Butchers who bone and cut meat all day load the wrist of the knife hand with thousands of strokes, and many end up with strain injuries. A meat plant needs a worn, powered wrist exoskeleton that helps the right wrist bend and tilt while the hand keeps hold of the knife. It must follow the wearer's own movement without hand controls, leave forearm rotation free, and let the elbow bend. A fault or loss of supply must leave the wrist unpowered. The free left hand must be able to stop it, and it may start again only by a deliberate action.

One size is wanted, for a median man: about 85 mm across the knuckles, with the elbow's tip 230 mm behind the wrist centre. The room is at 4 to 6 °C and 85% humidity. Equipment is disinfected after the shift, and whatever touches skin must come off for washing. Each table can have 24 V DC and filtered compressed air at 6 bar. This is a middle-priced work aid: cost matters, but less than weight on the arm.

| Item | Target or limit |
|---|---|
| Volume | 50 a year |
| Load to hold | 3 kg in the grip, 80 mm from the wrist centre (2.4 N·m), over the working travel |
| Working travel | at least 12° flexion, 11° extension, 14° to the thumb side, 10° to the little finger |
| Speed | 50°/s in flexion, 40°/s sideways |
| Overload at end of travel | 10 N·m about either axis |
| Mass | at most 750 g on the arm, 2.2 kg in all |
| Stand-off from the wrist centre, square to forearm or hand | at most 110 mm |
| Depth of anything worn on the front of the body | at most 80 mm |
| Electrical supply | 24 V, 13 W |

## Design

**What the wrist has to carry**

Three kilograms at 80 mm is 3 × 9.8 × 0.08 = 2.4 N·m. I add 0.3 N·m for pivot friction, so the drive must give 2.7 N·m. The structure has a harder case: 10 N·m when the wearer leans on an end stop. The 750 g limit on the arm decides where everything else goes.

**Choosing the drive and where it sits**

| Choice | Taken | Alternative | Why the alternative loses |
|---|---|---|---|
| Drive | braided air muscles, 11 g each | two sealed gearmotors on the arm | at an estimated 200 g each they use over half the arm's mass |
| Return | two opposed muscles per axis | one muscle and a spring | the spring eats torque, and still pushes the wrist after the air is cut |
| Valves | at the waist | on the forearm | four regulators and a dump valve are 4 × 60 + 45 = 285 g |
| Linkage | open quarter ring | full ring round the wrist | a ring closes off the palm and little-finger sides, where knife and table are |

Two muscles lie on the back and palm sides for flexion, and two on the little-finger and thumb sides for deviation. They run straight from post to post with no gearing.

**Stroke against torque**

The bought muscle pulls 150 N at 210 mm from ball to ball, and its pull fades to nothing over 31 mm. With a straight wrist the balls are about 195 mm apart, so it pulls 150 × (195 − 179)/31 = 77 N. The extensor has one of the two short levers, about 48 mm: 77 × 0.048 = 3.7 N·m. Give in shells and linkage, and friction, leave an estimated 2.9 N·m. I rate both axes at 2.8 N·m.

The flexor's lever is about 65 mm. Over 27° (0.47 rad) it uses 31 mm, which is the whole stroke. The travel is therefore 14° flexion and 13° extension, and 16° and 11° sideways.

The price is torque at the end. At 14° flexion the flexor has shortened by 65 × 0.244 = 16 mm and has almost no pull left. A muscle 40 mm longer would hold on further, but its post would move from 165 to about 205 mm behind the wrist, into the bend of the elbow. So it takes muscles of larger bore, with shorter levers where the stroke runs out; both have to be worked out together. Heel band, pins and the gap to the yoke must then be checked again, and the arm gets heavier.

**Two axes that cross in the wrist**

A forearm bar carries a pivot on the thumb side, and a hand bar one over the back of the wrist. A yoke of 64 mm inner and 80 mm outer radius joins them, so both axes pass through the wrist centre.

Each pivot is a 10 mm hollow pin in a dry PTFE-lined bush. If the wearer's wrist took none of the muscles' pull, two full muscles would load the pin with 300 N at 77.5 mm: 23 N·m on 73 mm³, or 320 MPa. Hardened 420 yields at about four times that. The nylon round it isn't shown to hold: 6 × 23,000/(10 × 17.5²) = 45 MPa at the bore's edge, so its creep must be worked out.

Two curved lugs on each bar run in grooves of the yoke and end the travel. At 10 N·m each takes 10/(2 × 0.0081) = 617 N, or 35 MPa on its 3.7 × 4.7 mm end.

**Getting the loads past soft shells**

The shells are 3 mm polypropylene and would creep under a screw's preload. Each bar screw therefore tightens through an aluminium sleeve onto metal. Posts on the cuff stand on riveted steel plates. On the hand, a bent 5 mm aluminium band carries all four posts and bolts to the hand bar. The flexor twists it most: 150 N × 100 mm = 15 N·m, or about 67 MPa of shear in the 30 mm wide back. Combined stress is an estimated 165 MPa, and 180 at a pin's hole, still to be tested. Pulsing to 180 at each stroke is too much for 6061-T6: 90/97 of its fatigue strength plus 90/310 of its tensile strength is 1.2. The band must be thicker.

The cuff has a window on its palm side, so the hand goes in without bending the shell open. The wrist strap then spans its front end. Behind it a strap draws a 12 mm slit shut, and a key across the slit takes the shear.

**Pieces and how they are made at 50 a year**

| Pieces | Material | Process | What it asks of the shape |
|---|---|---|---|
| Forearm and hand shells | PP | vacuum formed, routed, drilled | two halves each, 3° draft, one weld |
| Bars, yoke | PA6-GF30 | milled from plate | pockets and bores reached from flat set-ups |
| Spacer, hand block, palm riser | PP | milled | bores and pockets open to a face |
| Heel band | aluminium 6061-T6 | laser cut, bent, powder coated | a flat under each post |
| Posts, sleeves, nuts, collars | aluminium 6061-T6 | turned, anodised | round bodies |
| Pivot pins | stainless 420 | turned, hardened, ground | no step between journal and shank |
| Post plates | stainless 301 | laser cut | flat |
| Control box's tub, backing plates, tube clamp | PA12 | powder printed | bosses and curved seats cost no tooling |
| Manifold | aluminium 6061-T6 | milled, anodised | straight drilled galleries |
| Straps, belt, pouch | fabric, foam | cut, sewn | flat patterns |

Muscles, valves, force sensors, bushes, fittings, switches, buckle and tapes are bought.

**Feeling what the wearer wants**

Two film force sensors sit in the hand shell, one on the back of the hand and one beside the thumb-side edge. Each lies under a soft button in the window of a firm pad, so the pad takes the muscles' push and the film feels mainly the button. The straps preload it to half its range, and it reads both ways. The controller raises pressure in the muscle that pulls the way the hand pushes.

**Air, wires and stopping**

Air passes a normally closed dump valve and then one regulator per muscle. The latching stop button, a lost 24 V supply or a sensor voltage outside 0.9 to 4.1 V drops a relay, and all muscles vent. Only the start button pulls the relay in again. Lost air must drop it too, by a pressure switch ahead of the dump valve, or the muscles start by themselves when the air returns. The model that follows has none of my changes yet: this switch, the larger muscles, the wrist joint's load, the pad covers, the thicker heel band and the yoke's relief all hold up its release.

Four 4 mm tubes and two sensor leads run in a tied bundle, 880 mm long with a hanging loop, from pouch to cuff. A comb on the box and a clamp on the cuff take the pull off the fittings. Supply hose and lead end in quick couplings behind the left hip.

**Assembly and washing**

Posts go into the cuff's halves first. The cuff is welded, lined and strapped, and the gimbal is screwed on. The muscles follow, held short while the hand unit is offered up. Their tail studs are then turned home by a slot in each ball, which a driver also reaches through the post's plug for service. Box, pouch and belt are built separately. Liners and most straps are held by binding screws, and the hand strap is buttoned over a post; these come off for washing.

**Check against the brief**

| Target | Verdict |
|---|---|
| 2.4 N·m over the travel | missed: held at a straight wrist (with a full 6 bar in the muscle; the regulator's drop must still be taken off), but lost from an estimated 3° toward the little finger, 4° in extension, 5° toward the thumb side and 6° in flexion |
| Travel | 14°, 13°, 16° and 11° between the stops; to be tested in the combined corners, where the muscles' stroke and the gap to the yoke run out |
| Speed | to be tested; 50°/s asks 57 mm/s of the flexor |
| Thousands of strokes | missed: the heel band can crack from fatigue and must be thicker; the muscles' life must be asked of their maker, and the bushes' wear worked out |
| 10 N·m at the stops | to be tested; the bar sleeves come near yield, at an estimated 200 of 240 MPa, and must be steel if they bend |
| Mass | to be weighed: budget 0.6 kg on the arm and 1.8 kg in all; the pieces add up to an estimated 0.67 and 2.0 kg |
| Stand-off | met: 99.5 of 110 mm, over the pivot cap |
| Depth at the front | met: about 68 of 80 mm, stud to screw head |
| 24 V, 13 W | to be measured; five valves take 10 W, which leaves 3 W for controller, relay and lamp |
| Cold, damp, disinfectant | to be tested; the pivots are open, and need seals if disinfectant gets in |
| Washing | missed in part: straps and liners come off, but the pads on the forearm's backing plate and over the sensors are stuck in and can only be wiped; each needs a thin waterproof cover that comes off, with the sensors' preload set over it |
| Forearm rotation, elbow bend | to be tested: rotation has no joint, so the cuff must slip round the forearm near the elbow, or get a turning ring there |
| Fit, and following the wearer | to be tested on a wearer |
| Stop, restart, loss of supply | missed for lost air, which alone doesn't drop the relay; its return, once the switch is in, the venting time and all else here are to be tested |
| Volume of 50 | met: forms and jigs, no moulds for injection |
| Cost | not costed; parts and hours must be priced before release |

Weak spots I accept: the stops hold the wrist to 27° an axis, less than a free wrist has. The muscles press the wearer's wrist joint together, so comfort needs a trial. I don't accept that load unmeasured: the joint's share must be found on a dummy arm first, and yoke and bars stiffened if a physician finds it too high. There is no angle sensor. The thumb-side muscle's tail passes the yoke by an estimated 0.8 mm in one corner of the travel, which must be checked on the first unit. Give in the linkage can use that up, so I don't accept it either: the yoke must be relieved there.

design.py (build123d, millimetres) builds the pieces and their assembly, and ends with product, the parts list, where each made piece names the folder of its shop programs. Its other words: bodies: what moves as one, the first standing still; joins: how the copies of a body hold; joints: a tree, each at 0 in the pose drawn; stops: copies that meet at the end of a range; loops: pins that close a linkage; cables: drawn only; order: each copy with the way it comes from, and how far; show: about six seconds of the product at work; stands: false if it is held, hung or bolted down; mounted: what a wall, door or bench holds; yearly: how many are made in a year; spec: the ratings, loads, sizes and flows of such a product; drives: what moves each axis; tools: tool points with their payload. Part 1 of 4:

FILE: design.py
"""Air-muscle wrist exoskeleton for meat cutting: arm unit, waist belt and valve pouch."""
import functools
import math
from bisect import bisect
from collections import namedtuple

from build123d import *


# ---------------------------------------------------------------- pose
# The arm's frame lies in the wrist centre: X toward the elbow, Y out of the back of the hand, Z to the thumb side.
WRIST = (-231, -174, 170)
EXTENDED, ULNAR = 9, 3
TO_FLEXION, TO_EXTENSION, TO_RADIAL, TO_ULNAR = 14, 13, 16, 11  # travel from a straight wrist: what a bare wrist uses in lifting
ARM = Pos(*WRIST) * Rot(65, 25, 89)
YOKE = ARM * Rot(0, 0, -EXTENDED)
HAND = YOKE * Rot(0, -ULNAR, 0)
# The hand shell's frame in the hand's: X toward the knuckles, Y to the thumb side, Z out of the back.
PALM = Pos(-20, 7, 0) * Location(Plane((0, 0, 0), (-1, 0, 0), (0, 1, 0)))
GLOVE = HAND * PALM

# ---------------------------------------------------------------- shells
# Rows: x, y from, y to, z from, z to, fullness. Places on a shell are (x, degrees from +Y toward +Z).
FOREARM_ROWS = [(0, -44, 37, -38, 33, 2.0), (36, -44, 37, -38, 33, 2.0), (60, -49, 38, -39, 36, 2.0), (84, -55, 39, -42, 40, 2.0),
                (120, -64, 41, -45, 47, 2.1), (186, -64, 41, -45, 47, 2.1), (226, -65, 39, -44, 46, 2.1)]
# Lined, the hand shell is 76 x 51 at the heel and 87 wide at the knuckles
HAND_BACK, HAND_PALM = 27, -38
HAND_ROWS = [(-12, -52, 38, HAND_PALM, HAND_BACK, 2.7), (26, -52, 38, HAND_PALM, HAND_BACK, 2.7), (36, -52, 40, HAND_PALM, HAND_BACK, 2.7),
             (54, -52, 45, -35, HAND_BACK, 2.7), (72, -52, 49, -32, HAND_BACK, 2.7), (104, -52, 49, -32, HAND_BACK, 2.7)]
WALL, DRAFT, SKIRT, ROOT_GAP = 3, 3, 10, 0.14
FOREARM_FROM, FOREARM_TO, HAND_TO = 12, 212, 92
ELBOW_SCOOP = [(194, 60), (194, 24), (184, 9), (150, -3), (146, -43), (160, -52), (FOREARM_TO - 12, -54), (FOREARM_TO + 3, -66)]
OLECRANON = (229, -2, 39)  # centre and radius of the relief at the elbow's tip
# The straps draw the palm-side slit shut. A key on the cover runs in a notch of the trough and takes the shear
SLIT_W, KEY_FROM, KEY_W, KEY_ARC, KEY_LEAD, KEY_PLAY, NOTCH_Y, NOTCH_R = 12, 120, 36, 24, 2, 0.2, -41, 12
# The hand passes through a window on the palm side of the trough, which the wrist strap then covers; the cuff isn't bent open
WINDOW_TO, WINDOW_Y, WINDOW_R = 100, 3, 20
HEEL_TO, PALM_EDGE = 28, 10  # the palm shell holds only the heel of the hand, and leaves the grip free
TRIM_R = 7
# A bent band under the hand strap carries the hand's four posts, and its tongue is bolted to the hand bar
BAND_T, BAND_BEND, THUMB_BEND, BAND_PAST = 5, 25, 18, 7.5
BAND_THUMB_FROM, BAND_THUMB_TO, BAND_BACK_W, BAND_PALM_W, GUSSET_R = 3, 17, 30, 19.5, 9  # it is widest where the flexor twists it most: at 150 N, 165 MPa, and 180 at a pin's hole
THUMB_NOTCH, THUMB_NOTCH_R = (18.5, 22), 6  # the band's thumb leg passes the shell here
STRAP_T, HOOK_T, LINER_T, WEB_T, WEB_W = 1, 1, 4, 1, 20
WRIST_PAD_T, BUTTON_SLIT = 10, 1
RIVET_D, RIVET_HOLE, RIVET_GRIP, RIVET_ROOM = 3, 3.1, 4.8, 6
# Binding screws hold straps and liners, which come off for washing; the barrels' heads sink flush into the foam
BELLY_SCREWS, WRIST_SCREWS, KNUCKLE_SCREWS, HEEL_SCREWS = [(134, 275), (146, 320)], [(25, 297), (25, 322)], [(84, 95), (84, 130)], [(36, 168), (48, 168)]
BARREL_D, BARREL_L, BARREL_HOLE, BINDING_HEAD_D, BINDING_HEAD_H, STRAP_PUNCH = 4, 6, 4.1, 8, 1, 3.5
LOOP_AT = (200, 338)
# Cable ties hold the sensor leads to the wall, twice in the cuff and once in the hand shell
LEAD_D, LEAD_AT, LEAD_ROUND, TIE_PITCH = 2, 241, 117, 7
FOREARM_TIES, HAND_TIE = [(190, LEAD_AT, 0), (LEAD_ROUND, 320, 90)], (25.5, 11, 120)  # a place, and the leads' heading there
# A clamp at the elbow end takes the tubes' pull off the muscles' elbows
CLAMP_AT, CLAMP_ARC, CLAMP_L, CLAMP_H, CLAMP_EAR, CLAMP_SCREW_ARC, TUBE_PITCH, TUBE_GRIP = (202, 217), 20, 10, 6.5, 3, 15, 4.2, 0.2

# ---------------------------------------------------------------- gimbal
YOKE_INSIDE, YOKE_OUTSIDE, YOKE_W, YOKE_EDGE, YOKE_INNER_EDGE, YOKE_PAST = 64, 80, 22, 6, 2, 11
YOKE_FLAT, YOKE_BLEND, YOKE_SEAT, YOKE_SEAT_D = 61, 20, 77, 21
YOKE_FLOOR, YOKE_RECESS = 61.8, 17
# A hollow pin without a step is pressed through each bar. The washer is screwed tight on its end, and the journal's length gives the end play.
# The play leaves room for bar and yoke to swell in the damp workroom
PIN_D, PIN_PLAY, PIN_TIGHT, PIN_BORE, PIN_END, SHANK_L, PIN_HEAD_D, PIN_HEAD_H, END_PLAY = 10, 0.05, 0.08, 7, 5, 17.5, 13.5, 1, 0.4
BUSH_D, BUSH_L, BUSH_TIGHT, THRUST_T, WASHER_D, WASHER_T = 12, 15, 0.06, 0.5, 16, 1
# Two curved lugs on each bar run in grooves of the yoke and end the travel; they fill the boss from the bush to its rim.
# They are turned away from the side on which the pin bears
LUG_R, LUG_W, LUG_AT, LUG_ARC, LUG_H, GROOVE_W, GROOVE_DEEP = 8.1, 3.7, 100, 26, 5.2, 4.6, 5
BOSS_FACE = YOKE_SEAT + THRUST_T
CAP_D, CAP_PROUD, CAP_SUNK, CAP_BORE = 15, 1.5, 5, 14
BAR_W, BAR_T, BAR_EDGE = 20, 14, 0.6
FOREARM_BAR_L, FOREARM_BAR_FACE, FOREARM_SCREWS = 86, 98, (46, 76)
HAND_BAR_L, HAND_BAR_FACE, HAND_SCREWS = 88, 96, (48, 78)
SCREW_D, SCREW_HOLE, SCREW_RECESS, SCREW_SUNK, BAR_SCREW_L = 4, 4.5, 9.5, 3.5, 60
SPACER_FROM, SPACER_W = 38, 15
BLOCK_L, BLOCK_W, BLOCK_R = 50, 20, 2
POCKET_DEEP, POCKET_WALL, POCKET_R, SPACER_POCKET_L, BLOCK_POCKET_L = 40, 2, 4.4, 30, 46
BAR_POCKET_L, BAR_POCKET_W, BAR_POCKET_DEEP = 18, 11, 9
# Each bar screw is tightened through a sleeve onto a flanged nut, metal on metal. The bar sits on the sleeve's upper collar,
# and the lower one on the heel band, or on the 3 to 7 mm of the spacer that are left under its bore
SPOOL_L, SPOOL_D, SPOOL_COLLAR_D, SPOOL_COLLAR_H, SPOOL_BORE, SPOOL_HOLE, BAR_HOLE = 43, 7, 11, 2, 4.3, 11.1, 6.5
SPOOL_ROOT_D, SPOOL_ROOT_R = 9, 0.8  # a sleeve's waist swells toward both collars, where a wrist that leans on a stop bends it most
NUT_D, NUT_HOLE, NUT_FLANGE_D, NUT_FLANGE_H, NUT_LENGTHS, BAND_NUT_D, BAND_NUT_HOLE, BAND_NUT_L = 7, 7.2, 12, 1, (13, 9), 10, 10.3, 5.3
PLATE_L, PLATE_W, PLATE_R, PLATE_T = 46, 19, 6, 3.5  # backing plates inside the shells hold the nuts
# A sensor lies sunk under a soft button in a window of a firm pad. The pad takes the muscles' push; the film feels only the button
SENSOR_D, SENSOR_T, SENSOR_SUNK, PAD_T, PAD_WINDOW, BUTTON_D, BUTTON_H = 15, 0.5, 1, 2, 13, 12, 5
SENSOR_AT, COVER_L, COVER_W, COVER_T, COVER_PITCH, COVER_NOTCH, SEAT_T, SMALL_HOLE = (50, 21), 34, 14, 1.5, 23, 3, 4.2, 2.4

# ---------------------------------------------------------------- muscles and their posts
# Each muscle: its place on the forearm shell, its place on the hand shell, and the turn of its air elbow.
MUSCLES = {"extensor": ((166, 345), (10, 106), 25), "flexor": ((165, 166), (10, 278), -100),
           "ulnar": ((162, 298), (10, 191), 60), "radial": ((167, 49), (10, 12), -65)}
MUSCLE_BORE, MUSCLE_REST, MUSCLE_PULL = 5, 210, 150  # the length at rest is taken from ball to ball
POST_D, POST_CAP, BALL_UP, BAND_BALL_UP, STUD_D = 12, 5.5, 10, 9, 5  # the balls stand so high over the cuff and over the band
SPIGOT_D, SPIGOT_L, SPIGOT_HOLE, POST_TAP = 6, 1.3, 6.1, 12
CLOCK_D, CLOCK_L, CLOCK_AT = 1.5, 5, 4.6  # a spring pin in its foot aims each post and keeps it from turning
SOCKET_D, MOUTH_D, MOUTH_FLARE = 7, 5.5, 30  # a stud swings 27 degrees and needs 21; hard anodised, and packed with food-grade grease
BALL_D, NECK_D, HEAD_STUD, TAIL_STUD = 6.95, 2.6, (6.5, 12.5), (8.3, 18)  # threads from and to
PLUG_FROM, PLUG_TO, PLUG_HOLE = 2.1, 5.2, 2.5  # a driver reaches the ball's slot through the plug
# A post on the cuff passes the wall and is screwed onto a riveted steel plate; a post on the band, through a collar that holds the shell.
# No screw's preload lies on the plastic
POST_HOLE, POST_SUNK, POST_PLATE_T, POST_PLATE_L, POST_PLATE_W, POST_RIVET = 12.1, WALL + 0.3, 1.5, 37, 9, 14
# The flexor's post stands on a narrow ear of the cover; its plate reaches forward to a rivet where the cover is whole
LONG_PLATE_L, LONG_PLATE_RIVET = 52, 36
COLLAR_D, COLLAR_HOLE, COLLAR_L, COLLAR_FLANGE_D, COLLAR_FLANGE_H, COLLAR_FLOOR = 10.5, 10.8, 3.6, 13, 1, 2
LOW_HEAD_D, LOW_HEAD_H, LOW_SCREW_L, COLLAR_SCREW_L = 8, 1.5, 10, 12
RISER_W, RISER_R, RISER_H, RISER_EDGE, RISER_BORE = 19, 6, 19, 1.5, 11.95
HOSE_D, HOSE_END_D, HOSE_L, SLEEVE_D, CRIMP_L, HEX_AF = 7.6, 6.9, 97, 9.4, 5.5, 8
HEAD_FROM, HEAD_TO, PORT_AT, TAIL_FROM, TAIL_TO, LOCK_H = 7, 27, 15.3, 12, 28, 2.5
ELBOW_OUT, ELBOW_L, ELBOW_D, TUBE_D = 13, 16, 8.4, 4

# ---------------------------------------------------------------- anchor buckle
BUCKLE = Pos(156, -5, 46.2) * Rot(0, 0, 26)
BUCKLE_W, BUCKLE_T, SOCKET_L, BUCKLE_L = 27, 9, 33, 49
WEB_BEND = 1.7
TAB_LINE = [(-27, 2.2), (4.3, 2.2), (4.3, 6.9), (-1, 6.9), (-5, 3.25), (-9, 3.25)]
TAIL_LINE = [(86, 11), (55, 1.9), (37.6, 1.9), (37.6, 6.7), (42.4, 6.7), (45.8, 2.95), (53, 2.95)]
LOOP_LINE = [(-9, 0.5), (18, 0.5), (54, -6), (54, 7), (18, 1.55), (-9, 1.55)]
LOOP_BEND = 4.5

# ---------------------------------------------------------------- belt and pouch
POUCH_BACK, POUCH_DEEP, POUCH_FULL, POUCH_ROUND, POUCH_TOP = -72, 54, 2.6, 16, 290
POUCH_EDGE = [(133, 300), (133, 250), (133, 200), (132, 150), (132, 110), (134, 75), (138, 44), (143, 22), (144, 9),
              (138, 1.5), (126, 4), (108, 10), (75, 15), (38, 17), (0, 18)]
POUCH_T, PANEL_T, BASE_T, BASE_TOP = 2, 3, 1, 32
FLAP_T, FLAP_GAP, FLAP_FROM, STUD_BAND_T = 2, 3.5, 217, 2
BELT_T, BELT_H, BINDING_T, BINDING_W = 5, 74, 1.5, 10
SEAM_AT, SEAM_W, SEAM_DEEP = 3, 1, 0.5  # the stitches draw a furrow into each binding, so far from its edge
BELT_LINE = [(138, -91), (150, -64), (160, -30), (162, 5), (154, 45), (126, 84), (72, 114), (0, 123)]
RIB_W, RIB_T, RIBS, RIB_FROM = 48, 2.6, 11, 231
SNAP_D, SNAPS = 10, (0, -104)
EDGE_TAPE, PIPING_D, PATCH_W, PATCH_H = (24, 36), 2, 30, 56  # the tape's start and end are degrees round the flap
BELT_HOOK_T, BELT_LOOP_T, BELT_TAPE_W = 1.5, 2, 38
TAB_W, TABS_X = 30, (-55, 114)  # the top is a lid that hinges on two sewn tabs
TOP_TAB_LINE = [(-20, 0.5), (0.5, 0.5), (0.5, -40)]
HOSE_WINDOW, SUPPLY_WINDOW = (-110, 281, 32, 10), (114, 238, 20, 22)  # x, z, width, height in the pouch's back
STOP_WINDOW = (58, 74, 40)  # x, width, depth: finger room round the stop and start buttons
# The supply's two couplings sit in a webbing loop behind the left hip
HOLSTER_AT, COUPLING_D, COUPLING_PITCH, HOLSTER_BEND = 228, 10, 16, 3
HOLSTER_LINE = [(-26, 0.5), (-14.5, 0.5), (-14.5, 12), (14.5, 12), (14.5, 0.5), (26, 0.5)]
SUPPLY_D, POWER_LEAD_D = 6, 4

# ---------------------------------------------------------------- control box
BOX = Pos(0, POUCH_BACK, 260) * Rot(90, 0, 0)  # X across, Y up from its top face, Z from its floor to its lid
BOX_W, BOX_H, BOX_D, BOX_WALL, BOX_SIDE, BOX_R, LID_T = 180, 170, 36, 2.5, 3.5, 8, 3
GASKET_T, GASKET_SET = 1, 0.8  # solid rubber, on machined faces
FOAM_T, FOAM_SET, FOAM_W, LIMITER_D = 3, 2, 6, 6  # foam on the printed tub; collars round the screws limit its squeeze
LID_EARS, EAR_W = [(-14, 4), (0, -BOX_H - 4)], 9
SLEEVE_HOLE, SLEEVE_L = 6.2, 2.4
LID_SCREWS = [(x, y) for x in (-84, 84) for y in (-6, -85, -164)]
HANGERS = [(x, y) for x in (-74, 74) for y in (-90, -157)]
BOARD_W, BOARD_H, BOARD_T, BOARD_AT, BOARD_HOLES = 124, 64, 1.6, (6, -131, 8), (116, 56)
# The board's plugs: four regulators, dump valve, sensors, 24 V, stop switch, start button.
PLUGS, PLUG_H = [(x, 26) for x in (-47, -35, -23, -11, 0, 13, 28, 43)] + [(44, 16)], 9
PORT_Z = 19.5
MANIFOLD_L, MANIFOLD_W, MANIFOLD_H, MANIFOLD_X = 106, 28, 20, -24
STATIONS, GALLERY_Y, GALLERY_Z, GALLERY_D, PORT_D = (-40, -20, 0, 20, 40), 8, 6.5, 5, 2.5
VALVE_SCREW_X, VALVE_SCREW_HOLE, VALVE_SCREW_RECESS, VALVE_SCREW_SUNK = 7, 2.9, 5, 6
MANIFOLD_SCREWS, SILENCER_AT = [(-30, GALLERY_Y), (-30, -GALLERY_Y), (30, GALLERY_Y)], (30, -GALLERY_Y)
VALVE_W, REGULATOR_H, DUMP_H = 19, 52, 40
STOP_X, STOP_HOLE, STOP_TRAVEL = 62, 22.3, 4
START_AT, START_HOLE, START_TRAVEL = (38, 12), 12.2, 1.5
SOCKET_PLACES = [(-1, -105, 22), (-1, -125, 11), (1, -115, 16)]  # side, y, z: a socket for each sensor lead, and the 24 V socket
COMB_X, COMB_L, COMB_H, COMB_PITCH, COMB_LIP = -82, 6, 23, 5, 1.2  # the tubes are pressed into a comb on the tub, which takes their pull off the outlets
MANIFOLD = BOX * Pos(MANIFOLD_X, -BOX_WALL - FOAM_SET - MANIFOLD_H, PORT_Z) * Rot(-90, 0, 0)

UP = (Align.CENTER, Align.CENTER, Align.MIN)
DOWN = (Align.CENTER, Align.CENTER, Align.MAX)


# ================================================================ sculpted surfaces
def row_at(rows, x):
    """The row at x, on curves that pass through the given rows and never overshoot them."""
    k = min(max(bisect([r[0] for r in rows], x) - 1, 0), len(rows) - 2)
    rate = lambda i, j: (rows[i + 1][j] - rows[i][j]) / (rows[i + 1][0] - rows[i][0])

    def slope(i, j):
        p, q = rate(max(i - 1, 0), j), rate(min(i, len(rows) - 2), j)
        return 2 * p * q / (p + q) if p * q > 0 else 0

    h = rows[k + 1][0] - rows[k][0]
    t = (x - rows[k][0]) / h
    return [(1 + 2 * t) * (1 - t) ** 2 * rows[k][j] + t * (1 - t) ** 2 * h * slope(k, j)
            + t * t * (3 - 2 * t) * rows[k + 1][j] + t * t * (t - 1) * h * slope(k + 1, j) for j in range(1, len(rows[0]))]


def steps(start, end, count):
    return [start + (end - start) * k / count for k in range(count + 1)]


def skin(rows, x, angle):
    """A point of a shell's outer face. Both halves lean in from the seam by the draft."""
    y0, y1, z0, z1, full = row_at(rows, x)
    c, s, half = math.cos(math.radians(angle)), math.sin(math.radians(angle)), (y1 - y0) / 2
    r = (abs(c / half) ** full + abs(s / (z1 if s > 0 else z0)) ** full) ** (-1 / full)
    return Vector(x, (y0 + y1) / 2 + r * c * (1 - math.tan(math.radians(DRAFT)) * abs(r * s) / half), r * s)


def normal(rows, x, angle):
    around = skin(rows, x, angle + 0.5) - skin(rows, x, angle - 0.5)
    return around.cross(skin(rows, x + 0.5, angle) - skin(rows, x - 0.5, angle)).normalized()


def lifted(rows, x, angle, lift):
    """The point of the same section on the face that lies lift above the skin."""
    n = normal(rows, x, angle)
    return skin(rows, x, angle) + Vector(0, n.Y, n.Z) * (lift / (n.Y ** 2 + n.Z ** 2))


def seat(rows, x, angle, lift=0, aim=(1, 0, 0)):
    """A place on a shell: Z out of it, X toward aim."""
    n = normal(rows, x, angle)
    return Location(Plane(skin(rows, x, angle) + n * lift, Vector(aim) - n * n.dot(Vector(aim)), n))


def headed(rows, x, angle, heading, lift=0):
    """A place on a shell whose X has a heading: 0 degrees toward -X, 90 round the shell toward greater angles."""
    return seat(rows, x, angle, lift) * Rot(0, 0, 180 + heading)


@functools.cache
def half_form(name, side, lift):
    """The solid under one half of a shell, grown by lift; it runs a skirt past the seam."""
    rows = {"forearm": FOREARM_ROWS, "hand": HAND_ROWS}[name]
    sections, skirt = [], SKIRT - lift / 3
    for x in steps(rows[0][0] + 2 + lift / 3, rows[-1][0] - 2 - lift / 3, 20):
        points = [lifted(rows, x, side * a, lift) for a in steps(0.6, 179.4, 18)]
        ways = [Vector(0, way * math.tan(math.radians(DRAFT)), -side) * skirt for way in (1, -1)]
        points = [points[0] + ways[0], points[0] + ways[0] / 2, *points, points[-1] + ways[1] / 2, points[-1] + ways[1]]
        spans = [0, 0.6, *(1.2 + k for k in range(19)), 19.8, 20.4]
        sections.append(Wire([Edge.make_spline(points, parameters=spans), Edge.make_line(points[-1], points[0])]))
    return Solid.make_loft(sections)


def half_shell(name, side, outline):
    """One formed half, trimmed to an outline as seen along the pull."""
    keep = Pos(0, 0, side * ROOT_GAP / 2) * Solid.extrude(outline.face(), (0, 0, side * 80))
    return (half_form(name, side, 0) & keep) - half_form(name, side, -WALL)


def trim_outline(points, square):
    """A trim line through points with round corners, closed over square corners that lie off the shell."""
    with BuildSketch() as outline:
        with BuildLine():
            FilletPolyline(*points, radius=TRIM_R)
            Polyline(points[-1], *square, points[0])
        make_face()
    return outline.sketch


# ================================================================ bands of cloth and foam
# path(u): the middle of the cloth; edges: rows of u, lower edge, upper edge, measured along "along"; holes: (u, height, diameter);
# slits: (u, height, length, width), from a hole to an edge.
Band = namedtuple("Band", "path edges thickness along holes slits", defaults=[(), ()])


def station(band, u, height=0):
    """A plane on the band's middle: X along its width, Z out of it."""
    ahead = (band.path(u + 0.5) - band.path(u - 0.5)).normalized()
    return Plane(band.path(u) + band.along * height, band.along, ahead.cross(band.along))


def beside(band, lift):
    """A path that runs lift outside a band's middle."""
    return lambda u: band.path(u) + station(band, u).z_dir * lift


def swept(band, section, count):
    """A loft along the band; section(lower edge, upper edge) is a wire with X across the band and Y out of it."""
    wires = []
    for u in steps(band.edges[0][0], band.edges[-1][0], count):
        at = station(band, u)
        wires.append(Plane(at.origin, at.x_dir, -at.y_dir) * section(*row_at(band.edges, u)))
    return Solid.make_loft(wires)


def punched(band, u, height, d):
    """A hole that is cut in the flat: its wall fans out as the band curves."""
    rate = (band.path(u + 0.5) - band.path(u - 0.5)).length
    rim = [station(band, u + d / 2 * math.cos(a) / rate, height + d / 2 * math.sin(a)) for a in steps(0, math.tau, 16)[1:]]
    return Solid.make_loft([Wire([Edge.make_spline([p.origin + p.z_dir * side * (band.thickness / 2 + 1) for p in rim], periodic=True, parameters=range(17))]) for side in (-1, 1)])


def cut_band(band, count=48):
    t = band.thickness / 2
    with BuildPart() as part:
        add(swept(band, lambda a, b: Wire.make_polygon([(a, -t), (b, -t), (b, t), (a, t)]), count))
        for u, height, d in band.holes:
            add(punched(band, u, height, d) if d > 5 else station(band, u, height) * Solid.make_cylinder(d / 2, 10, Plane.XY.offset(-5)), mode=Mode.SUBTRACT)
        for u, height, length, width in band.slits:
            with Locations(station(band, u, height + length / 2)):
                Box(abs(length), width, 6 * band.thickness, mode=Mode.SUBTRACT)
    return part.part


def round_shell(rows, x, lift, lap=None, loose=None, over=((0, 0), (360, 0))):
    """A path round a shell's section. By the angle lap it has climbed onto its own start; from loose it runs straight on; over: rows of angle and extra lift."""
    def path(angle):
        if loose and angle > loose:
            return path(loose) + (path(loose) - path(loose - 0.5)) * (2 * (angle - loose))
        climb = min(max((angle - lap) / 25 + 1, 0), 1) if lap else 0
        point = lifted(rows, x, angle, lift + row_at(over, angle % 360)[0] + (STRAP_T + HOOK_T) * climb * climb * (3 - 2 * climb))
        return Vector(0, point.Y, point.Z)
    return path


def along_curve(curve):
    """A path along a curve, by its length."""
    length = curve.length

    def path(s):
        inside = min(max(s, 0), length) / length
        return curve.position_at(inside) + curve.tangent_at(inside) * (s - inside * length)
    return functools.cache(path), length


def pierced(places, d, start=0):
    return [(angle + 360 * (angle < start), x, d) for x, angle in places]


X_WAY, Z_WAY = Vector(1, 0, 0), Vector(0, 0, 1)
OVER, IN_LAP, UNDER = STRAP_T / 2, STRAP_T + HOOK_T / 2, -WALL - LINER_T / 2
ON_FOREARM, ON_HAND = ({name: m[k] for name, m in MUSCLES.items()} for k in (0, 1))
RIVET_ARMS = {name: LONG_PLATE_RIVET if name == "flexor" else POST_RIVET for name in MUSCLES}
RIVETS = {name: (x - RIVET_ARMS[name], angle) for name, (x, angle) in ON_FOREARM.items()}
BUTTONHOLE, HEAD_HOLE = POST_D + 1, LOW_HEAD_D + 1
OVER_BAND = [(0, 2.7), (12, 3.3), (22, 4.5), (30, 6), (42, 7.2), (58, 5.8), (80, 5.1), (104, 5.1), (124, 6), (142, 7.2), (162, 6.1), (176, 5.9), (191, 5.1),
             (206, 6.6), (226, 7.8), (246, 6.1), (266, 5.1), (278, 5.1), (292, 5.8), (312, 2.2), (336, 0.4), (360, 2.7)]
# The straps are loop-faced and lap on themselves with hook tape: two shut the forearm shell's slit, two span the hand shell's open side.
FOREARM_STRAP = Band(round_shell(FOREARM_ROWS, 150, OVER, lap=565),
                     [(205, 116, 143), (240, 118, 145), (275, 121, 150), (315, 131, 170), (345, 137, 179), (372, 134, 174),
                      (408, 122, 146), (450, 113, 146), (495, 110, 145), (524, 113, 143), (565, 116, 143), (620, 120, 147)],
                     STRAP_T, X_WAY, pierced(BELLY_SCREWS, STRAP_PUNCH) + pierced([ON_FOREARM["extensor"], ON_FOREARM["ulnar"]], BUTTONHOLE)
                     + pierced([RIVETS["extensor"], RIVETS["ulnar"], RIVETS["flexor"]], RIVET_ROOM, 205),
                     [(*pierced([ON_FOREARM["extensor"]], 20)[0], BUTTON_SLIT)])
WRIST_STRAP = Band(round_shell(FOREARM_ROWS, 25, OVER, lap=430, loose=484), [(70, 13, 37), (484, 13, 37), (530, 17, 41)],
                   STRAP_T, X_WAY, pierced(WRIST_SCREWS, STRAP_PUNCH))
# The hand strap is buttoned over the thumb-side post, and notched from one edge or the other for the other three.
HAND_STRAP = Band(round_shell(HAND_ROWS, 12, OVER, lap=684, over=OVER_BAND),
                  [(322, -1, 30), (360, 0, 27), (390, -1, 26), (415, -3, 17.5), (462, -4, 17.5), (495, -1, 23), (547, -1, 25), (595, -2, 27), (638, -6, 34), (677, 0, 32), (722, 0, 27)],
                  STRAP_T, X_WAY, pierced([ON_HAND["radial"]], BUTTONHOLE, 322),
                  [(ON_HAND[name][1] + 360, ON_HAND[name][0] - math.copysign(width / 2, length), length, width) for name, length, width in
                   (("radial", -20, BUTTON_SLIT), ("extensor", 20, BUTTONHOLE), ("ulnar", -20, BUTTONHOLE), ("flexor", -30, RISER_W + 3))])
KNUCKLE_STRAP = Band(round_shell(HAND_ROWS, 84, OVER, lap=545),
                     [(185, 76, 98), (230, 70, 94), (270, 65, 89), (325, 81, 105), (360, 79, 103), (400, 72, 97), (450, 73, 94), (500, 73, 94), (545, 76, 98), (590, 70, 94), (605, 68, 92)],
                     STRAP_T, X_WAY, pierced(KNUCKLE_SCREWS, STRAP_PUNCH, 185))
FOREARM_HOOK = Band(round_shell(FOREARM_ROWS, 150, IN_LAP), [(207, 119, 142), (258, 121, 145)], HOOK_T, X_WAY)
WRIST_HOOK = Band(round_shell(FOREARM_ROWS, 25, IN_LAP), [(72, 14, 36), (123, 14, 36)], HOOK_T, X_WAY)
HAND_HOOK = Band(round_shell(HAND_ROWS, 12, IN_LAP, over=OVER_BAND), [(323, 1, 26), (361, 1, 26)], HOOK_T, X_WAY)
KNUCKLE_HOOK = Band(round_shell(HAND_ROWS, 84, IN_LAP), [(187, 77, 97), (230, 71, 93), (243, 70, 91)], HOOK_T, X_WAY)
THENAR_W, THENAR_Y, THENAR_BEND = 24, -9, 4
THENAR_LINE = [(24, -44.6), (30, -44.6), (36, -49), (46, -46), (64, -33.5), (80, -33.5)]
# Closed-cell liners cover the posts' plates; on the forearm they bridge slit and window as a tongue
FOREARM_LINER = Band(round_shell(FOREARM_ROWS, 150, UNDER),
                     [(252, 121, 172), (285, 121, 186), (396, 121, 186), (412, 121, 181), (436, 121, 144), (496, 121, 144), (524, 121, 184), (584, 121, 184)],
                     LINER_T, X_WAY, pierced(ON_FOREARM.values(), HEAD_HOLE, 252) + pierced(RIVETS.values(), RIVET_ROOM, 252) + pierced(BELLY_SCREWS, BARREL_D))
WRIST_LINER = Band(round_shell(FOREARM_ROWS, 25, UNDER), [(282, 12, 36), (624, 12, 36)], LINER_T, X_WAY, pierced(WRIST_SCREWS, BARREL_D))
PAD_PATH, PAD_L = along_curve(Edge.make_three_point_arc(*map(round_shell(FOREARM_ROWS, 25, -WALL - LINER_T - WRIST_PAD_T / 2), (334, 364, 394))))
WRIST_PAD = Band(PAD_PATH, [(0, 12, 36), (PAD_L, 12, 36)], WRIST_PAD_T, X_WAY)
HEEL_LINER = Band(round_shell(HAND_ROWS, 12, UNDER), [(1, 1, 16), (5, 1, 16), (20, 1, 20), (104, 1, 20), (124, 1, 26), (156, 1, 53), (178, 1, 53), (210, 1, 26), (286, 1, 26)],
                  LINER_T, X_WAY, pierced([ON_HAND["radial"]], HEAD_HOLE) + pierced(HEEL_SCREWS, BARREL_D))
KNUCKLE_LINER = Band(round_shell(HAND_ROWS, 84, UNDER), [(2, 72, 92), (178, 72, 92)], LINER_T, X_WAY, pierced(KNUCKLE_SCREWS, BARREL_D))
SLIT_KEY = Band(round_shell(FOREARM_ROWS, 150, -WALL / 2), [(180.1, KEY_FROM, KEY_FROM + KEY_W), (170 + KEY_ARC, KEY_FROM, KEY_FROM + KEY_W),
                                                            (180 + KEY_ARC, KEY_FROM + KEY_LEAD, KEY_FROM + KEY_W - KEY_LEAD)], WALL, X_WAY)


def make_forearm_strap():
    return cut_band(FOREARM_STRAP, 60)


def make_wrist_strap():
    return cut_band(WRIST_STRAP, 60)


def make_hand_strap():
    return cut_band(HAND_STRAP, 84)


def make_knuckle_strap():
    return cut_band(KNUCKLE_STRAP, 72)


def make_forearm_liner():
    return cut_band(FOREARM_LINER, 72)


def make_wrist_liner():
    return cut_band(WRIST_LINER)


def make_wrist_pad():
    return cut_band(WRIST_PAD, 10)


def make_heel_liner():
    return cut_band(HEEL_LINER, 60)


def make_knuckle_liner():
    return cut_band(KNUCKLE_LINER, 40)


def make_slit_key():
    return cut_band(SLIT_KEY, 16)


def folded_strip(line, radius, width, hole=0):
    """Webbing that follows a line in the XZ plane, with a hole through it at the origin."""
    with BuildPart() as part:
        with BuildSketch(Plane.XZ):
            with BuildLine():
                FilletPolyline(*line, radius=radius)
            trace(line_width=WEB_T)
        extrude(amount=width / 2, both=True)
        if hole:
            Cylinder(hole / 2, 20, mode=Mode.SUBTRACT)
    return part.part


def make_thenar_strap():
    return folded_strip(THENAR_LINE, THENAR_BEND, THENAR_W)


def make_buckle_tab():
    return folded_strip(TAB_LINE, WEB_BEND, WEB_W)


def make_buckle_tail():
    return folded_strip(TAIL_LINE, WEB_BEND, WEB_W)


def make_anchor_loop():
    return folded_strip(LOOP_LINE, LOOP_BEND, WEB_W, RIVET_HOLE)


# ================================================================ shells
# Each shell is formed in two halves and welded along one seam
def shell_holes(rows, places):
    return [(seat(rows, x, angle, 2), d) for group, d in places for x, angle in group]


def hand_seat(name):
    """The band's inner face under a muscle's post: on the shell's back, palm and little-finger side, and flush with its inside at the thumb."""
    at, level = seat(HAND_ROWS, *ON_HAND[name], -WALL * (name == "radial")), {"extensor": HAND_BACK, "flexor": HAND_PALM}.get(name)
    return Location(Plane((at.position.X, at.position.Y, level), (1, 0, 0), (0, 0, level))) if level else at


HAND_SEATS, COLLARED = {name: hand_seat(name) for name in MUSCLES}, ("extensor", "flexor", "ulnar")
SENSOR_SEAT, CLAMP = seat(HAND_ROWS, *SENSOR_AT), seat(FOREARM_ROWS, *CLAMP_AT)
CLAMP_SCREWS = [(CLAMP_AT[0], CLAMP_AT[1] + way * CLAMP_SCREW_ARC) for way in (-1, 1)]
CUFF_TIES, GLOVE_TIE = [headed(FOREARM_ROWS, *at) for at in FOREARM_TIES], headed(HAND_ROWS, *HAND_TIE)
BLOCK_PLACE = PALM.inverse() * Location(Plane((0, 0, 0), (-1, 0, 0), (0, 1, 0)))  # the hand bar's frame in the hand shell's
BLOCK_X, BLOCK_FOOT = sum(HAND_SCREWS) / 2, HAND_BACK + BAND_T - BLOCK_PLACE.position.Z
TONGUE_SCREWS = [x + BLOCK_PLACE.position.X for x in HAND_SCREWS]


def post_holes(*names):
    return shell_holes(FOREARM_ROWS, [([ON_FOREARM[name] for name in names], POST_HOLE), ([RIVETS[name] for name in names], RIVET_HOLE)])


def tie_holes(*ties):
    return [(tie * Pos(0, way * TIE_PITCH / 2, 2), RIVET_HOLE) for tie in ties for way in (-1, 1)]


# Holes of each half: the place where the drill starts, and its size.
COVER_HOLES = post_holes("flexor", "radial") + [(Pos(x, 0, row_at(FOREARM_ROWS, x)[3] + 2), NUT_HOLE) for x in FOREARM_SCREWS]
TROUGH_HOLES = post_holes("extensor", "ulnar") + tie_holes(*CUFF_TIES) + shell_holes(
    FOREARM_ROWS, [(BELLY_SCREWS + WRIST_SCREWS + CLAMP_SCREWS, BARREL_HOLE), ([LOOP_AT], RIVET_HOLE)])
BACK_HOLES = shell_holes(HAND_ROWS, [(KNUCKLE_SCREWS + HEEL_SCREWS, BARREL_HOLE)]) + [(HAND_SEATS["extensor"] * Pos(0, 0, 2), COLLAR_HOLE)] + tie_holes(GLOVE_TIE) + [
    (Pos(x, 0, HAND_BACK + 2), BAND_NUT_HOLE) for x in TONGUE_SCREWS] + [(SENSOR_SEAT * Pos(way * COVER_PITCH / 2, 0, 2), SMALL_HOLE) for way in (-1, 1)]
PALM_HOLES = [(HAND_SEATS[name] * Pos(0, 0, 2), COLLAR_HOLE) for name in ("flexor", "ulnar")]
HOLE_DEEP = 10


def drilled_shell(name, side, outline, holes):
    with BuildPart() as part:
        add(half_shell(name, side, outline))
        for place, d in holes:
            with Locations(place):
                Cylinder(d / 2, HOLE_DEEP, align=DOWN, mode=Mode.SUBTRACT)
    return part.part


def cover_outline():
    return trim_outline(ELBOW_SCOOP, [(FOREARM_TO + 3, -80), (FOREARM_FROM, -80), (FOREARM_FROM, 60)]) & Pos(0, 0) * Rectangle(2 * FOREARM_TO, 200)


def trough_outline():
    with BuildSketch() as outline:
        with Locations((FOREARM_FROM, 0)):
            Rectangle(FOREARM_TO - FOREARM_FROM, 160, align=(Align.MIN, Align.CENTER))
        with Locations(OLECRANON[:2]):
            Circle(OLECRANON[2], mode=Mode.SUBTRACT)
        with Locations((KEY_FROM + KEY_W / 2, NOTCH_Y)):
            RectangleRounded(KEY_W + 2 * KEY_PLAY, 60, NOTCH_R, align=(Align.CENTER, Align.MAX), mode=Mode.SUBTRACT)
        with Locations((WINDOW_TO, WINDOW_Y)):
            RectangleRounded(2 * WINDOW_TO, 120, WINDOW_R, align=(Align.MAX, Align.MAX), mode=Mode.SUBTRACT)
    return outline.sketch


def back_outline():
    with BuildSketch() as outline:
        Rectangle(HAND_TO, 120, align=(Align.MIN, Align.CENTER))
        with Locations(THUMB_NOTCH):
            RectangleRounded(60, 60, THUMB_NOTCH_R, align=(Align.MAX, Align.MIN), mode=Mode.SUBTRACT)
    return outline.sketch


def palm_outline():
    return trim_outline([(-8, PALM_EDGE), (HEEL_TO, PALM_EDGE), (HEEL_TO, -60)], [(-8, -60)]) & Pos(100, 0) * Rectangle(200, 200)


def make_forearm_cover():
    return drilled_shell("forearm", 1, cover_outline(), COVER_HOLES)


def make_forearm_trough():
    with BuildPart() as part:
        add(drilled_shell("forearm", -1, trough_outline(), TROUGH_HOLES))
        Box(FOREARM_TO + 10, 80, SLIT_W, align=(Align.MIN, Align.MAX, Align.MAX), mode=Mode.SUBTRACT)
    return part.part


def make_hand_shell():
    return drilled_shell("hand", 1, back_outline(), BACK_HOLES)


def make_palm_shell():
    return drilled_shell("hand", -1, palm_outline(), PALM_HOLES)


def band_line():
    """The band's middle as (y, z), from the thumb side over the back of the hand and round to the palm; each post stands on a flat."""
    thumb, ulnar = (Plane(HAND_SEATS[name]).offset(BAND_T / 2) for name in ("radial", "ulnar"))
    back, palm = HAND_BACK + BAND_T / 2, HAND_PALM - BAND_T / 2
    on = lambda flat, z: (flat.origin.Y - (z - flat.origin.Z) * flat.z_dir.Z / flat.z_dir.Y, z)
    return [on(thumb, thumb.origin.Z - BAND_PAST), on(thumb, back), on(ulnar, back), on(ulnar, palm), (HAND_SEATS["flexor"].position.Y + RISER_W / 2, palm)]


TONGUE_TO = BLOCK_PLACE.position.X + BLOCK_X + BLOCK_L / 2
BACK_FLAT = (14, -26)  # the tongue and its gusset lie between the bends
TAPER_FROM, TAPER_TO = 8, -5  # the band narrows on its little-finger flat, so far above and below the post


def band_tongue():
    """The band's flat on the back of the hand: a tongue under the block, and a gusset that leads the flexor's twist into it."""
    (thumb, ulnar), side = BACK_FLAT, BLOCK_W / 2
    with BuildSketch() as tongue:
        with BuildLine():
            root = RadiusArc((BAND_THUMB_TO, thumb), (BAND_THUMB_TO + thumb - side, side), side - thumb)
            gusset = RadiusArc((BAND_BACK_W + GUSSET_R, ulnar + GUSSET_R), (BAND_BACK_W, ulnar), -GUSSET_R)
            Polyline(gusset @ 1, (0, ulnar), (0, -side), (BAND_THUMB_FROM, 0), (BAND_THUMB_FROM, thumb), root @ 0)
            Polyline(root @ 1, (TONGUE_TO, side), (TONGUE_TO, -side), (TONGUE_SCREWS[1], -side), gusset @ 0)
        make_face()
        fillet(tongue.vertices().group_by(Axis.X)[-1], BLOCK_R)
    return tongue.sketch


def make_heel_band():
    tongue, line, at = Pos(0, 0, HAND_BACK) * band_tongue(), band_line(), ON_HAND["ulnar"][0]
    thumb, ulnar = [(y, HAND_BACK + BAND_T / 2) for y in BACK_FLAT]
    with BuildPart() as part:
        extrude(tongue, BAND_T, dir=(0, 0, 1))
        for corners, radius, start, end in (([*line[:2], thumb], THUMB_BEND, BAND_THUMB_FROM, BAND_THUMB_TO), ([ulnar, *line[2:]], BAND_BEND, 0, BAND_BACK_W)):
            with BuildSketch(Plane.YZ.offset(start)):
                with BuildLine():
                    FilletPolyline(*corners, radius=radius + BAND_T / 2)
                trace(line_width=BAND_T)
            extrude(amount=end - start, dir=(1, 0, 0))
        with BuildSketch(HAND_SEATS["ulnar"] * Pos(-at, 0, 0)):
            Polygon((BAND_BACK_W, TAPER_FROM), (BAND_PALM_W, TAPER_TO), (BAND_PALM_W, -60), (40, -60), (40, TAPER_FROM), align=None)
        extrude(amount=80, both=True, mode=Mode.SUBTRACT)
        with Locations(*[(x, 0, HAND_BACK) for x in TONGUE_SCREWS]):
            Cylinder(NUT_HOLE / 2, BAND_T, align=UP, mode=Mode.SUBTRACT)
        for place, d in BAND_HOLES:
            with Locations(place):
                Cylinder(d / 2, HOLE_DEEP, align=DOWN, mode=Mode.SUBTRACT)
    return part.part


def clamp_lane(k):
    """Where the tube of lane k lies in the clamp."""
    across = TUBE_PITCH * (k - 1.5) / (skin(FOREARM_ROWS, CLAMP_AT[0], CLAMP_AT[1] + 1) - CLAMP.position).length
    return seat(FOREARM_ROWS, CLAMP_AT[0], CLAMP_AT[1] + across, TUBE_D / 2)


def make_tube_clamp():
    x, angle = CLAMP_AT
    edges = [(angle + way * CLAMP_ARC, x - CLAMP_L / 2, x + CLAMP_L / 2) for way in (-1, 1)]
    body = cut_band(Band(round_shell(FOREARM_ROWS, x, CLAMP_H / 2 - 1), edges, CLAMP_H + 2, X_WAY), 8)
    with BuildPart() as part:
        add(body)
        add(half_form("forearm", -1, 0), mode=Mode.SUBTRACT)
        with Locations(*[clamp_lane(k) * Pos(0, 0, -TUBE_GRIP) for k in range(len(MUSCLES))]):
            Cylinder(TUBE_D / 2, 2 * CLAMP_L, rotation=(0, 90, 0), mode=Mode.SUBTRACT)
        with Locations(CLAMP):
            Box(2 * CLAMP_L, len(MUSCLES) * TUBE_PITCH, TUBE_D - 2 * TUBE_GRIP, mode=Mode.SUBTRACT)
        for at, way in zip(CLAMP_SCREWS, (1, -1)):
            with Locations(seat(FOREARM_ROWS, *at, CLAMP_EAR)):
                Cylinder(BARREL_HOLE / 2 + 0.1, 2 * CLAMP_H, mode=Mode.SUBTRACT)
                with Locations((0, way * 2, 0)):
                    Box(2 * CLAMP_L, BINDING_HEAD_D + 4.6, CLAMP_H, align=UP, mode=Mode.SUBTRACT)
    return part.part


# ================================================================ gimbal
# A pivot's frame has Z along its axis, outward from the wrist centre, and X along its bar; the bar turns from and to these angles.
PIVOTS = [(Location(), (-TO_FLEXION, TO_EXTENSION)), (Location(Plane((0, 0, 0), (-1, 0, 0), (0, 1, 0))), (-TO_ULNAR, TO_RADIAL))]
PIN_FLOOR = BOSS_FACE + SHANK_L


def stop_arcs(radius, start, end, width):
    """Two curved slots, one on each side of a pivot."""
    with BuildSketch() as arcs:
        for middle in (LUG_AT, 360 - LUG_AT):
            SlotArc(CenterArc((0, 0), radius, middle + start, end - start), width)
    return arcs.sketch


def stop_lugs():
    return stop_arcs(LUG_R, -LUG_ARC, LUG_ARC, LUG_W)


def stop_grooves(travel):
    play = math.degrees((GROOVE_W - LUG_W - 0.1) / 2 / LUG_R)  # a lug runs on into the groove's wider end
    return stop_arcs(LUG_R, travel[0] - LUG_ARC + play, travel[1] + LUG_ARC - play, GROOVE_W)


def yoke_outline():
    """A quarter ring that runs past both pivots; its inside is flat at each of them."""
    polar = lambda r, angle: Vector(r, 0).rotate(Axis.Z, angle)
    end, corner = YOKE_FLAT / math.cos(math.radians(YOKE_PAST)), math.degrees(math.acos(YOKE_FLAT / YOKE_INSIDE))
    with BuildSketch() as outline:
        with BuildLine():
            outside = CenterArc((0, 0), YOKE_OUTSIDE, -YOKE_PAST, 90 + 2 * YOKE_PAST)
            inside = CenterArc((0, 0), YOKE_INSIDE, corner, 90 - 2 * corner)
            Polyline(outside @ 0, polar(end, -YOKE_PAST), inside @ 0)
            Polyline(outside @ 1, polar(end, 90 + YOKE_PAST), inside @ 1)
        make_face()
        fillet([v for v in outline.vertices() if abs(Vector(v).length - YOKE_INSIDE) < 1e-6], YOKE_BLEND)
    return outline.sketch


def make_yoke():
    outline, middle = Plane.YZ * yoke_outline(), (YOKE_INSIDE + YOKE_OUTSIDE) / 2
    reach = lambda edge: math.hypot((edge @ 0.5).Y, (edge @ 0.5).Z)
    with BuildPart() as part:
        extrude(outline, YOKE_W / 2, both=True)
        rims = [edge for edge in part.edges() if abs((edge @ 0.5).X) > YOKE_W / 2 - 1e-6]
        fillet([edge for edge in rims if reach(edge) > middle + 2], YOKE_EDGE)
        fillet([edge for edge in part.edges() if edge in rims and reach(edge) < middle - 2], YOKE_INNER_EDGE)
        for pivot, travel in PIVOTS:
            with Locations(pivot * Pos(0, 0, YOKE_SEAT)):
                Cylinder(YOKE_SEAT_D / 2, 10, align=UP, mode=Mode.SUBTRACT)
                Cylinder(BUSH_D / 2, 30, align=DOWN, mode=Mode.SUBTRACT)
            with Locations(pivot * Pos(0, 0, YOKE_FLOOR)):
                Cylinder(YOKE_RECESS / 2, 10, align=DOWN, mode=Mode.SUBTRACT)
                Cone(BUSH_D / 2 + 0.3, BUSH_D / 2 - 0.1, 0.4, align=UP, mode=Mode.SUBTRACT)
            extrude(pivot * Pos(0, 0, YOKE_SEAT) * stop_grooves(travel), GROOVE_DEEP, dir=-pivot.z_axis.direction, mode=Mode.SUBTRACT)
    return part.part

def bar_pocket(screws, length, width):
    with BuildSketch() as pocket:
        with Locations((sum(screws) / 2, 0)):
            RectangleRounded(length, width, POCKET_R)
    return pocket.sketch


SPACER_POCKET = bar_pocket(FOREARM_SCREWS, SPACER_POCKET_L, SPACER_W - 2 * POCKET_WALL)
BLOCK_POCKET = bar_pocket(HAND_SCREWS, BLOCK_POCKET_L, BLOCK_W - 2 * POCKET_WALL)


def link_bar(length, face, screws):
    pocket = Pos(0, 0, face - BAR_T) * bar_pocket(screws, BAR_POCKET_L, BAR_POCKET_W)
    with BuildPart() as part:
        with BuildSketch(Plane.XY.offset(face)):
            Circle(BAR_W / 2)
            Rectangle(length, BAR_W, align=(Align.MIN, Align.CENTER))
        extrude(amount=-BAR_T)
        chamfer(part.faces().sort_by(Axis.Z)[-1].edges(), BAR_EDGE)
        with Locations((0, 0, BOSS_FACE)):
            Cylinder(BAR_W / 2, face - BAR_T - BOSS_FACE, align=UP)
            Cylinder(PIN_D / 2, 30, align=UP, mode=Mode.SUBTRACT)
        extrude(Pos(0, 0, BOSS_FACE) * stop_lugs(), LUG_H, dir=(0, 0, -1))
        extrude(pocket, BAR_POCKET_DEEP, dir=(0, 0, 1), mode=Mode.SUBTRACT)
        with Locations((0, 0, PIN_FLOOR)):
            Cylinder(CAP_BORE / 2, 30, align=UP, mode=Mode.SUBTRACT)
            Cone(PIN_D / 2 - 0.1, PIN_D / 2 + 0.3, 0.4, align=DOWN, mode=Mode.SUBTRACT)
        with Locations(*[(x, 0, face) for x in screws]):
            CounterBoreHole(BAR_HOLE / 2, SCREW_RECESS / 2, SCREW_SUNK)
            Cone(SCREW_RECESS / 2 - 0.1, SCREW_RECESS / 2 + BAR_EDGE, BAR_EDGE + 0.1, align=DOWN, mode=Mode.SUBTRACT)
    return part.part


def make_forearm_bar():
    return link_bar(FOREARM_BAR_L, FOREARM_BAR_FACE, FOREARM_SCREWS)


def make_hand_bar():
    return link_bar(HAND_BAR_L, HAND_BAR_FACE, HAND_SCREWS)


def turned(profile):
    """A round piece from its half section of (radius, height) points."""
    with BuildPart() as part:
        with BuildSketch(Plane.XZ):
            Polygon(*profile, align=None)
        revolve(axis=Axis.Z)
    return part.part


JOURNAL_L, PIN_TOP = BOSS_FACE - YOKE_FLOOR + END_PLAY, SHANK_L + PIN_HEAD_H
JOURNAL_R, SHANK_R = (PIN_D - PIN_PLAY) / 2, (PIN_D + PIN_TIGHT) / 2
TAP_DRILL, PIN_SCREW_L = 3.3, 8
PIN_PROFILE = [(SCREW_D / 2, -JOURNAL_L), (JOURNAL_R - 0.3, -JOURNAL_L), (JOURNAL_R, 0.3 - JOURNAL_L), (JOURNAL_R, -THRUST_T), (SHANK_R, THRUST_T), (SHANK_R, SHANK_L),
               (PIN_HEAD_D / 2, SHANK_L), (PIN_HEAD_D / 2, PIN_TOP), (PIN_BORE / 2, PIN_TOP), (PIN_BORE / 2, PIN_END - JOURNAL_L), (SCREW_D / 2, PIN_END - JOURNAL_L)]
CAP_PROFILE = [(0, CAP_PROUD), (CAP_D / 2 - 0.5, CAP_PROUD), (CAP_D / 2, CAP_PROUD - 0.5), (CAP_D / 2, 0), (PIN_BORE / 2 + 0.04, 0),
               (PIN_BORE / 2 + 0.04, 0.4 - CAP_SUNK), (PIN_BORE / 2 - 0.2, -CAP_SUNK), (0, -CAP_SUNK)]  # its spigot is knurled


def make_pivot_pin():
    return turned(PIN_PROFILE)


def make_pivot_bush():
    return tube(BUSH_D + BUSH_TIGHT, PIN_D, -BUSH_L / 2, BUSH_L / 2)


def make_pivot_cap():
    return turned(CAP_PROFILE)


def make_thrust_washer():
    """It turns with the bar, between the lugs."""
    notches = stop_arcs(LUG_R + 1, -LUG_ARC, LUG_ARC, LUG_W + 2.2)
    with BuildPart() as part:
        with BuildSketch():
            Circle(BAR_W / 2)
            Circle(PIN_D / 2 + 0.1, mode=Mode.SUBTRACT)
            add(notches, mode=Mode.SUBTRACT)
        extrude(amount=THRUST_T)
    return part.part


def make_pivot_washer():
    with BuildPart() as part:
        Cylinder(WASHER_D / 2, WASHER_T, align=UP)
        Hole(SCREW_D / 2 + 0.15)
    return part.part


SPOOL_SPIGOT, SPOOL_FOOT = BAR_T - SCREW_SUNK, FOREARM_BAR_FACE - BAR_T - SPOOL_L
# A sleeve's half section runs from its foot up its outside; its spigot passes the bar and meets the screw's head.
SPOOL_PROFILE = [(SPOOL_BORE / 2, 0), (SPOOL_COLLAR_D / 2 - 0.3, 0), (SPOOL_COLLAR_D / 2, 0.3), (SPOOL_COLLAR_D / 2, SPOOL_COLLAR_H),
                 (SPOOL_ROOT_D / 2, SPOOL_COLLAR_H), (SPOOL_D / 2, SPOOL_L / 2), (SPOOL_ROOT_D / 2, SPOOL_L - SPOOL_COLLAR_H),
                 (SPOOL_COLLAR_D / 2, SPOOL_L - SPOOL_COLLAR_H), (SPOOL_COLLAR_D / 2, SPOOL_L), (BAR_HOLE / 2 - 0.03, SPOOL_L),
                 (BAR_HOLE / 2 - 0.03, SPOOL_L + SPOOL_SPIGOT - 0.2), (BAR_HOLE / 2 - 0.23, SPOOL_L + SPOOL_SPIGOT), (SPOOL_BORE / 2, SPOOL_L + SPOOL_SPIGOT)]


def sleeve_section():
    with BuildSketch() as section:
        Polygon(*SPOOL_PROFILE, align=None)
        fillet([v for v in section.vertices() if abs(v.X - SPOOL_ROOT_D / 2) < 1e-6], SPOOL_ROOT_R)
    return section.sketch


def make_bar_sleeve():
    with BuildPart() as part:
        revolve(Plane.XZ * sleeve_section(), Axis.Z)
    return part.part


def nut_profile(d, length, spigot=0):
    """Half section of a flanged nut, from its tip to its flange at z = 0; its body is knurled, and a spigot passes the heel band."""
    r, tip = d / 2 + 0.04, length + spigot
    lead = [(NUT_D / 2 - 0.3, tip), (NUT_D / 2, tip - 0.3), (NUT_D / 2, length)] if spigot else []
    return [(SCREW_D / 2, tip), *lead, (r - 0.2, length), (r, length - 0.2), (r, 0), (NUT_FLANGE_D / 2, 0), (NUT_FLANGE_D / 2, -NUT_FLANGE_H), (SCREW_D / 2, -NUT_FLANGE_H)]


NUT_PROFILES = {"Long bar nut": nut_profile(NUT_D, NUT_LENGTHS[0]), "Short bar nut": nut_profile(NUT_D, NUT_LENGTHS[1]),
                "Band nut": nut_profile(BAND_NUT_D, BAND_NUT_L, BAND_T - 0.2)}
FOREARM_NUTS = [(x, 0, SPOOL_FOOT - length) for x, length in zip(FOREARM_SCREWS, NUT_LENGTHS)]
BAND_NUTS = [(x, 0, BLOCK_FOOT - BAND_T - BAND_NUT_L) for x in HAND_SCREWS]


def make_long_bar_nut():
    return turned(NUT_PROFILES["Long bar nut"])


def make_short_bar_nut():
    return turned(NUT_PROFILES["Short bar nut"])


def make_band_nut():
    return turned(NUT_PROFILES["Band nut"])


def bar_block(top, foot, middle, length, width, screws, pocket):
    """A block under a bar, bored for its two sleeves and their nuts."""
    with BuildPart() as part:
        with BuildSketch(Plane.XY.offset(top)):
            with Locations((middle, 0)):
                RectangleRounded(length, width, BLOCK_R)
        extrude(amount=foot - top)
        extrude(Pos(0, 0, top) * pocket, POCKET_DEEP, dir=(0, 0, -1), mode=Mode.SUBTRACT)
        with Locations(*[(x, 0, top) for x in screws]):
            CounterBoreHole(NUT_HOLE / 2, SPOOL_HOLE / 2, SPOOL_L)
    return part.part


def make_forearm_spacer():
    block = bar_block(FOREARM_BAR_FACE - BAR_T, 25, (SPACER_FROM + FOREARM_BAR_L) / 2, FOREARM_BAR_L - SPACER_FROM, SPACER_W, FOREARM_SCREWS, SPACER_POCKET)
    with BuildPart() as part:
        add(block)
        add(half_form("forearm", 1, 0), mode=Mode.SUBTRACT)
    return part.part


def make_hand_block():
    return bar_block(HAND_BAR_FACE - BAR_T, BLOCK_FOOT, BLOCK_X, BLOCK_L, BLOCK_W, HAND_SCREWS, BLOCK_POCKET)


def make_palm_riser():
    with BuildPart() as part:
        with BuildSketch():
            RectangleRounded(RISER_W, RISER_W, RISER_R)
            Circle(RISER_BORE / 2, mode=Mode.SUBTRACT)
        extrude(amount=RISER_H)
        chamfer(part.faces().sort_by(Axis.Z)[-1].outer_wire().edges(), RISER_EDGE)
    return part.part


def foam_pad(length, window=0):
    with BuildPart() as part:
        with BuildSketch():
            RectangleRounded(length, PLATE_W, PLATE_R)
            if window:
                Circle(window / 2, mode=Mode.SUBTRACT)
        extrude(amount=PAD_T)
    return part.part


def backing_plate(room, face, nuts, d):
    """A plate that fits the inside of a shell and grips two nuts; face is its flat side, with Z toward the wearer."""
    with BuildPart() as part:
        with BuildSketch(face):
            RectangleRounded(PLATE_L, PLATE_W, PLATE_R)
        extrude(amount=-12)
        add(room, mode=Mode.INTERSECT)
        with Locations(*nuts):
            Cylinder(d / 2, 30, mode=Mode.SUBTRACT)
            Cylinder(NUT_FLANGE_D / 2 + 0.2, 10, align=DOWN, mode=Mode.SUBTRACT)
    return part.part


def film_bed(face, start, end):
    """The recess for a sensor's film, and the groove in which its lead is potted; face has Z toward the wearer."""
    with BuildPart() as bed:
        with Locations(face):
            Cylinder(SENSOR_D / 2 + 0.3, 2 * SENSOR_SUNK)
        with BuildSketch(face):
            with BuildLine():
                Line(start, end)
            trace(line_width=LEAD_D + 0.2)
        extrude(amount=LEAD_D + 0.1, both=True)
    return bed.part


FOREARM_BACKING = Pos(sum(FOREARM_SCREWS) / 2, 0, 28) * Rot(0, -8, 0) * Rot(173, 0, 0)
BACK_SENSOR = Pos(BLOCK_X, 0, BLOCK_FOOT - BAND_T - WALL - PLATE_T) * Rot(180, 0, 0)
SIDE_SENSOR = Pos(0, 0, -WALL - SEAT_T) * Rot(180, 0, 0)
BACK_GROOVE, SIDE_GROOVE = ((-8, -12), (-3.5, -5.2)), ((-COVER_L / 2 - 1, 4.5), (-4.5, 4.5))
LEAD_REBATE = -5.4  # from here outward, the leads pass under the edge of the forearm's backing plate


def make_forearm_backing():
    plate = backing_plate(half_form("forearm", 1, -WALL), FOREARM_BACKING, FOREARM_NUTS, NUT_D)
    with BuildPart() as channel:
        with Locations((FOREARM_BACKING.position.X, LEAD_REBATE, 20)):
            Box(PLATE_L + 10, PLATE_W / 2, 30, align=(Align.CENTER, Align.MAX, Align.MIN))
        add(half_form("forearm", 1, -WALL - LEAD_D - 0.2), mode=Mode.SUBTRACT)
    with BuildPart() as part:
        add(plate)
        add(channel, mode=Mode.SUBTRACT)
    return part.part


def make_hand_backing():
    plate, bed = backing_plate(BLOCK_PLACE.inverse() * half_form("hand", 1, -WALL), BACK_SENSOR, BAND_NUTS, BAND_NUT_D), film_bed(BACK_SENSOR, *BACK_GROOVE)
    with BuildPart() as part:
        add(plate)
        add(bed, mode=Mode.SUBTRACT)
    return part.part


def make_backing_pad():
    return foam_pad(PLATE_L)


def make_back_sensor_pad():
    return foam_pad(PLATE_L, PAD_WINDOW)


def make_side_sensor_pad():
    return foam_pad(COVER_L, PAD_WINDOW)


def make_sensor_button():
    return disc(BUTTON_D, BUTTON_H)


def make_sensor_plate():
    with BuildPart() as part:
        with BuildSketch(Plane.XY.offset(COVER_T)):
            RectangleRounded(COVER_L, COVER_W, 3)
            with Locations((-COVER_L / 2, 0)):
                SlotOverall(2 * COVER_NOTCH, COVER_NOTCH, mode=Mode.SUBTRACT)
        extrude(amount=-7)
        add(SENSOR_SEAT.inverse() * half_form("hand", 1, 0), mode=Mode.SUBTRACT)
        with GridLocations(COVER_PITCH, 1, 2, 1):
            Cylinder(SMALL_HOLE / 2, 30, mode=Mode.SUBTRACT)
    return part.part


SMALL_NUT_TOP = -WALL - 1.8
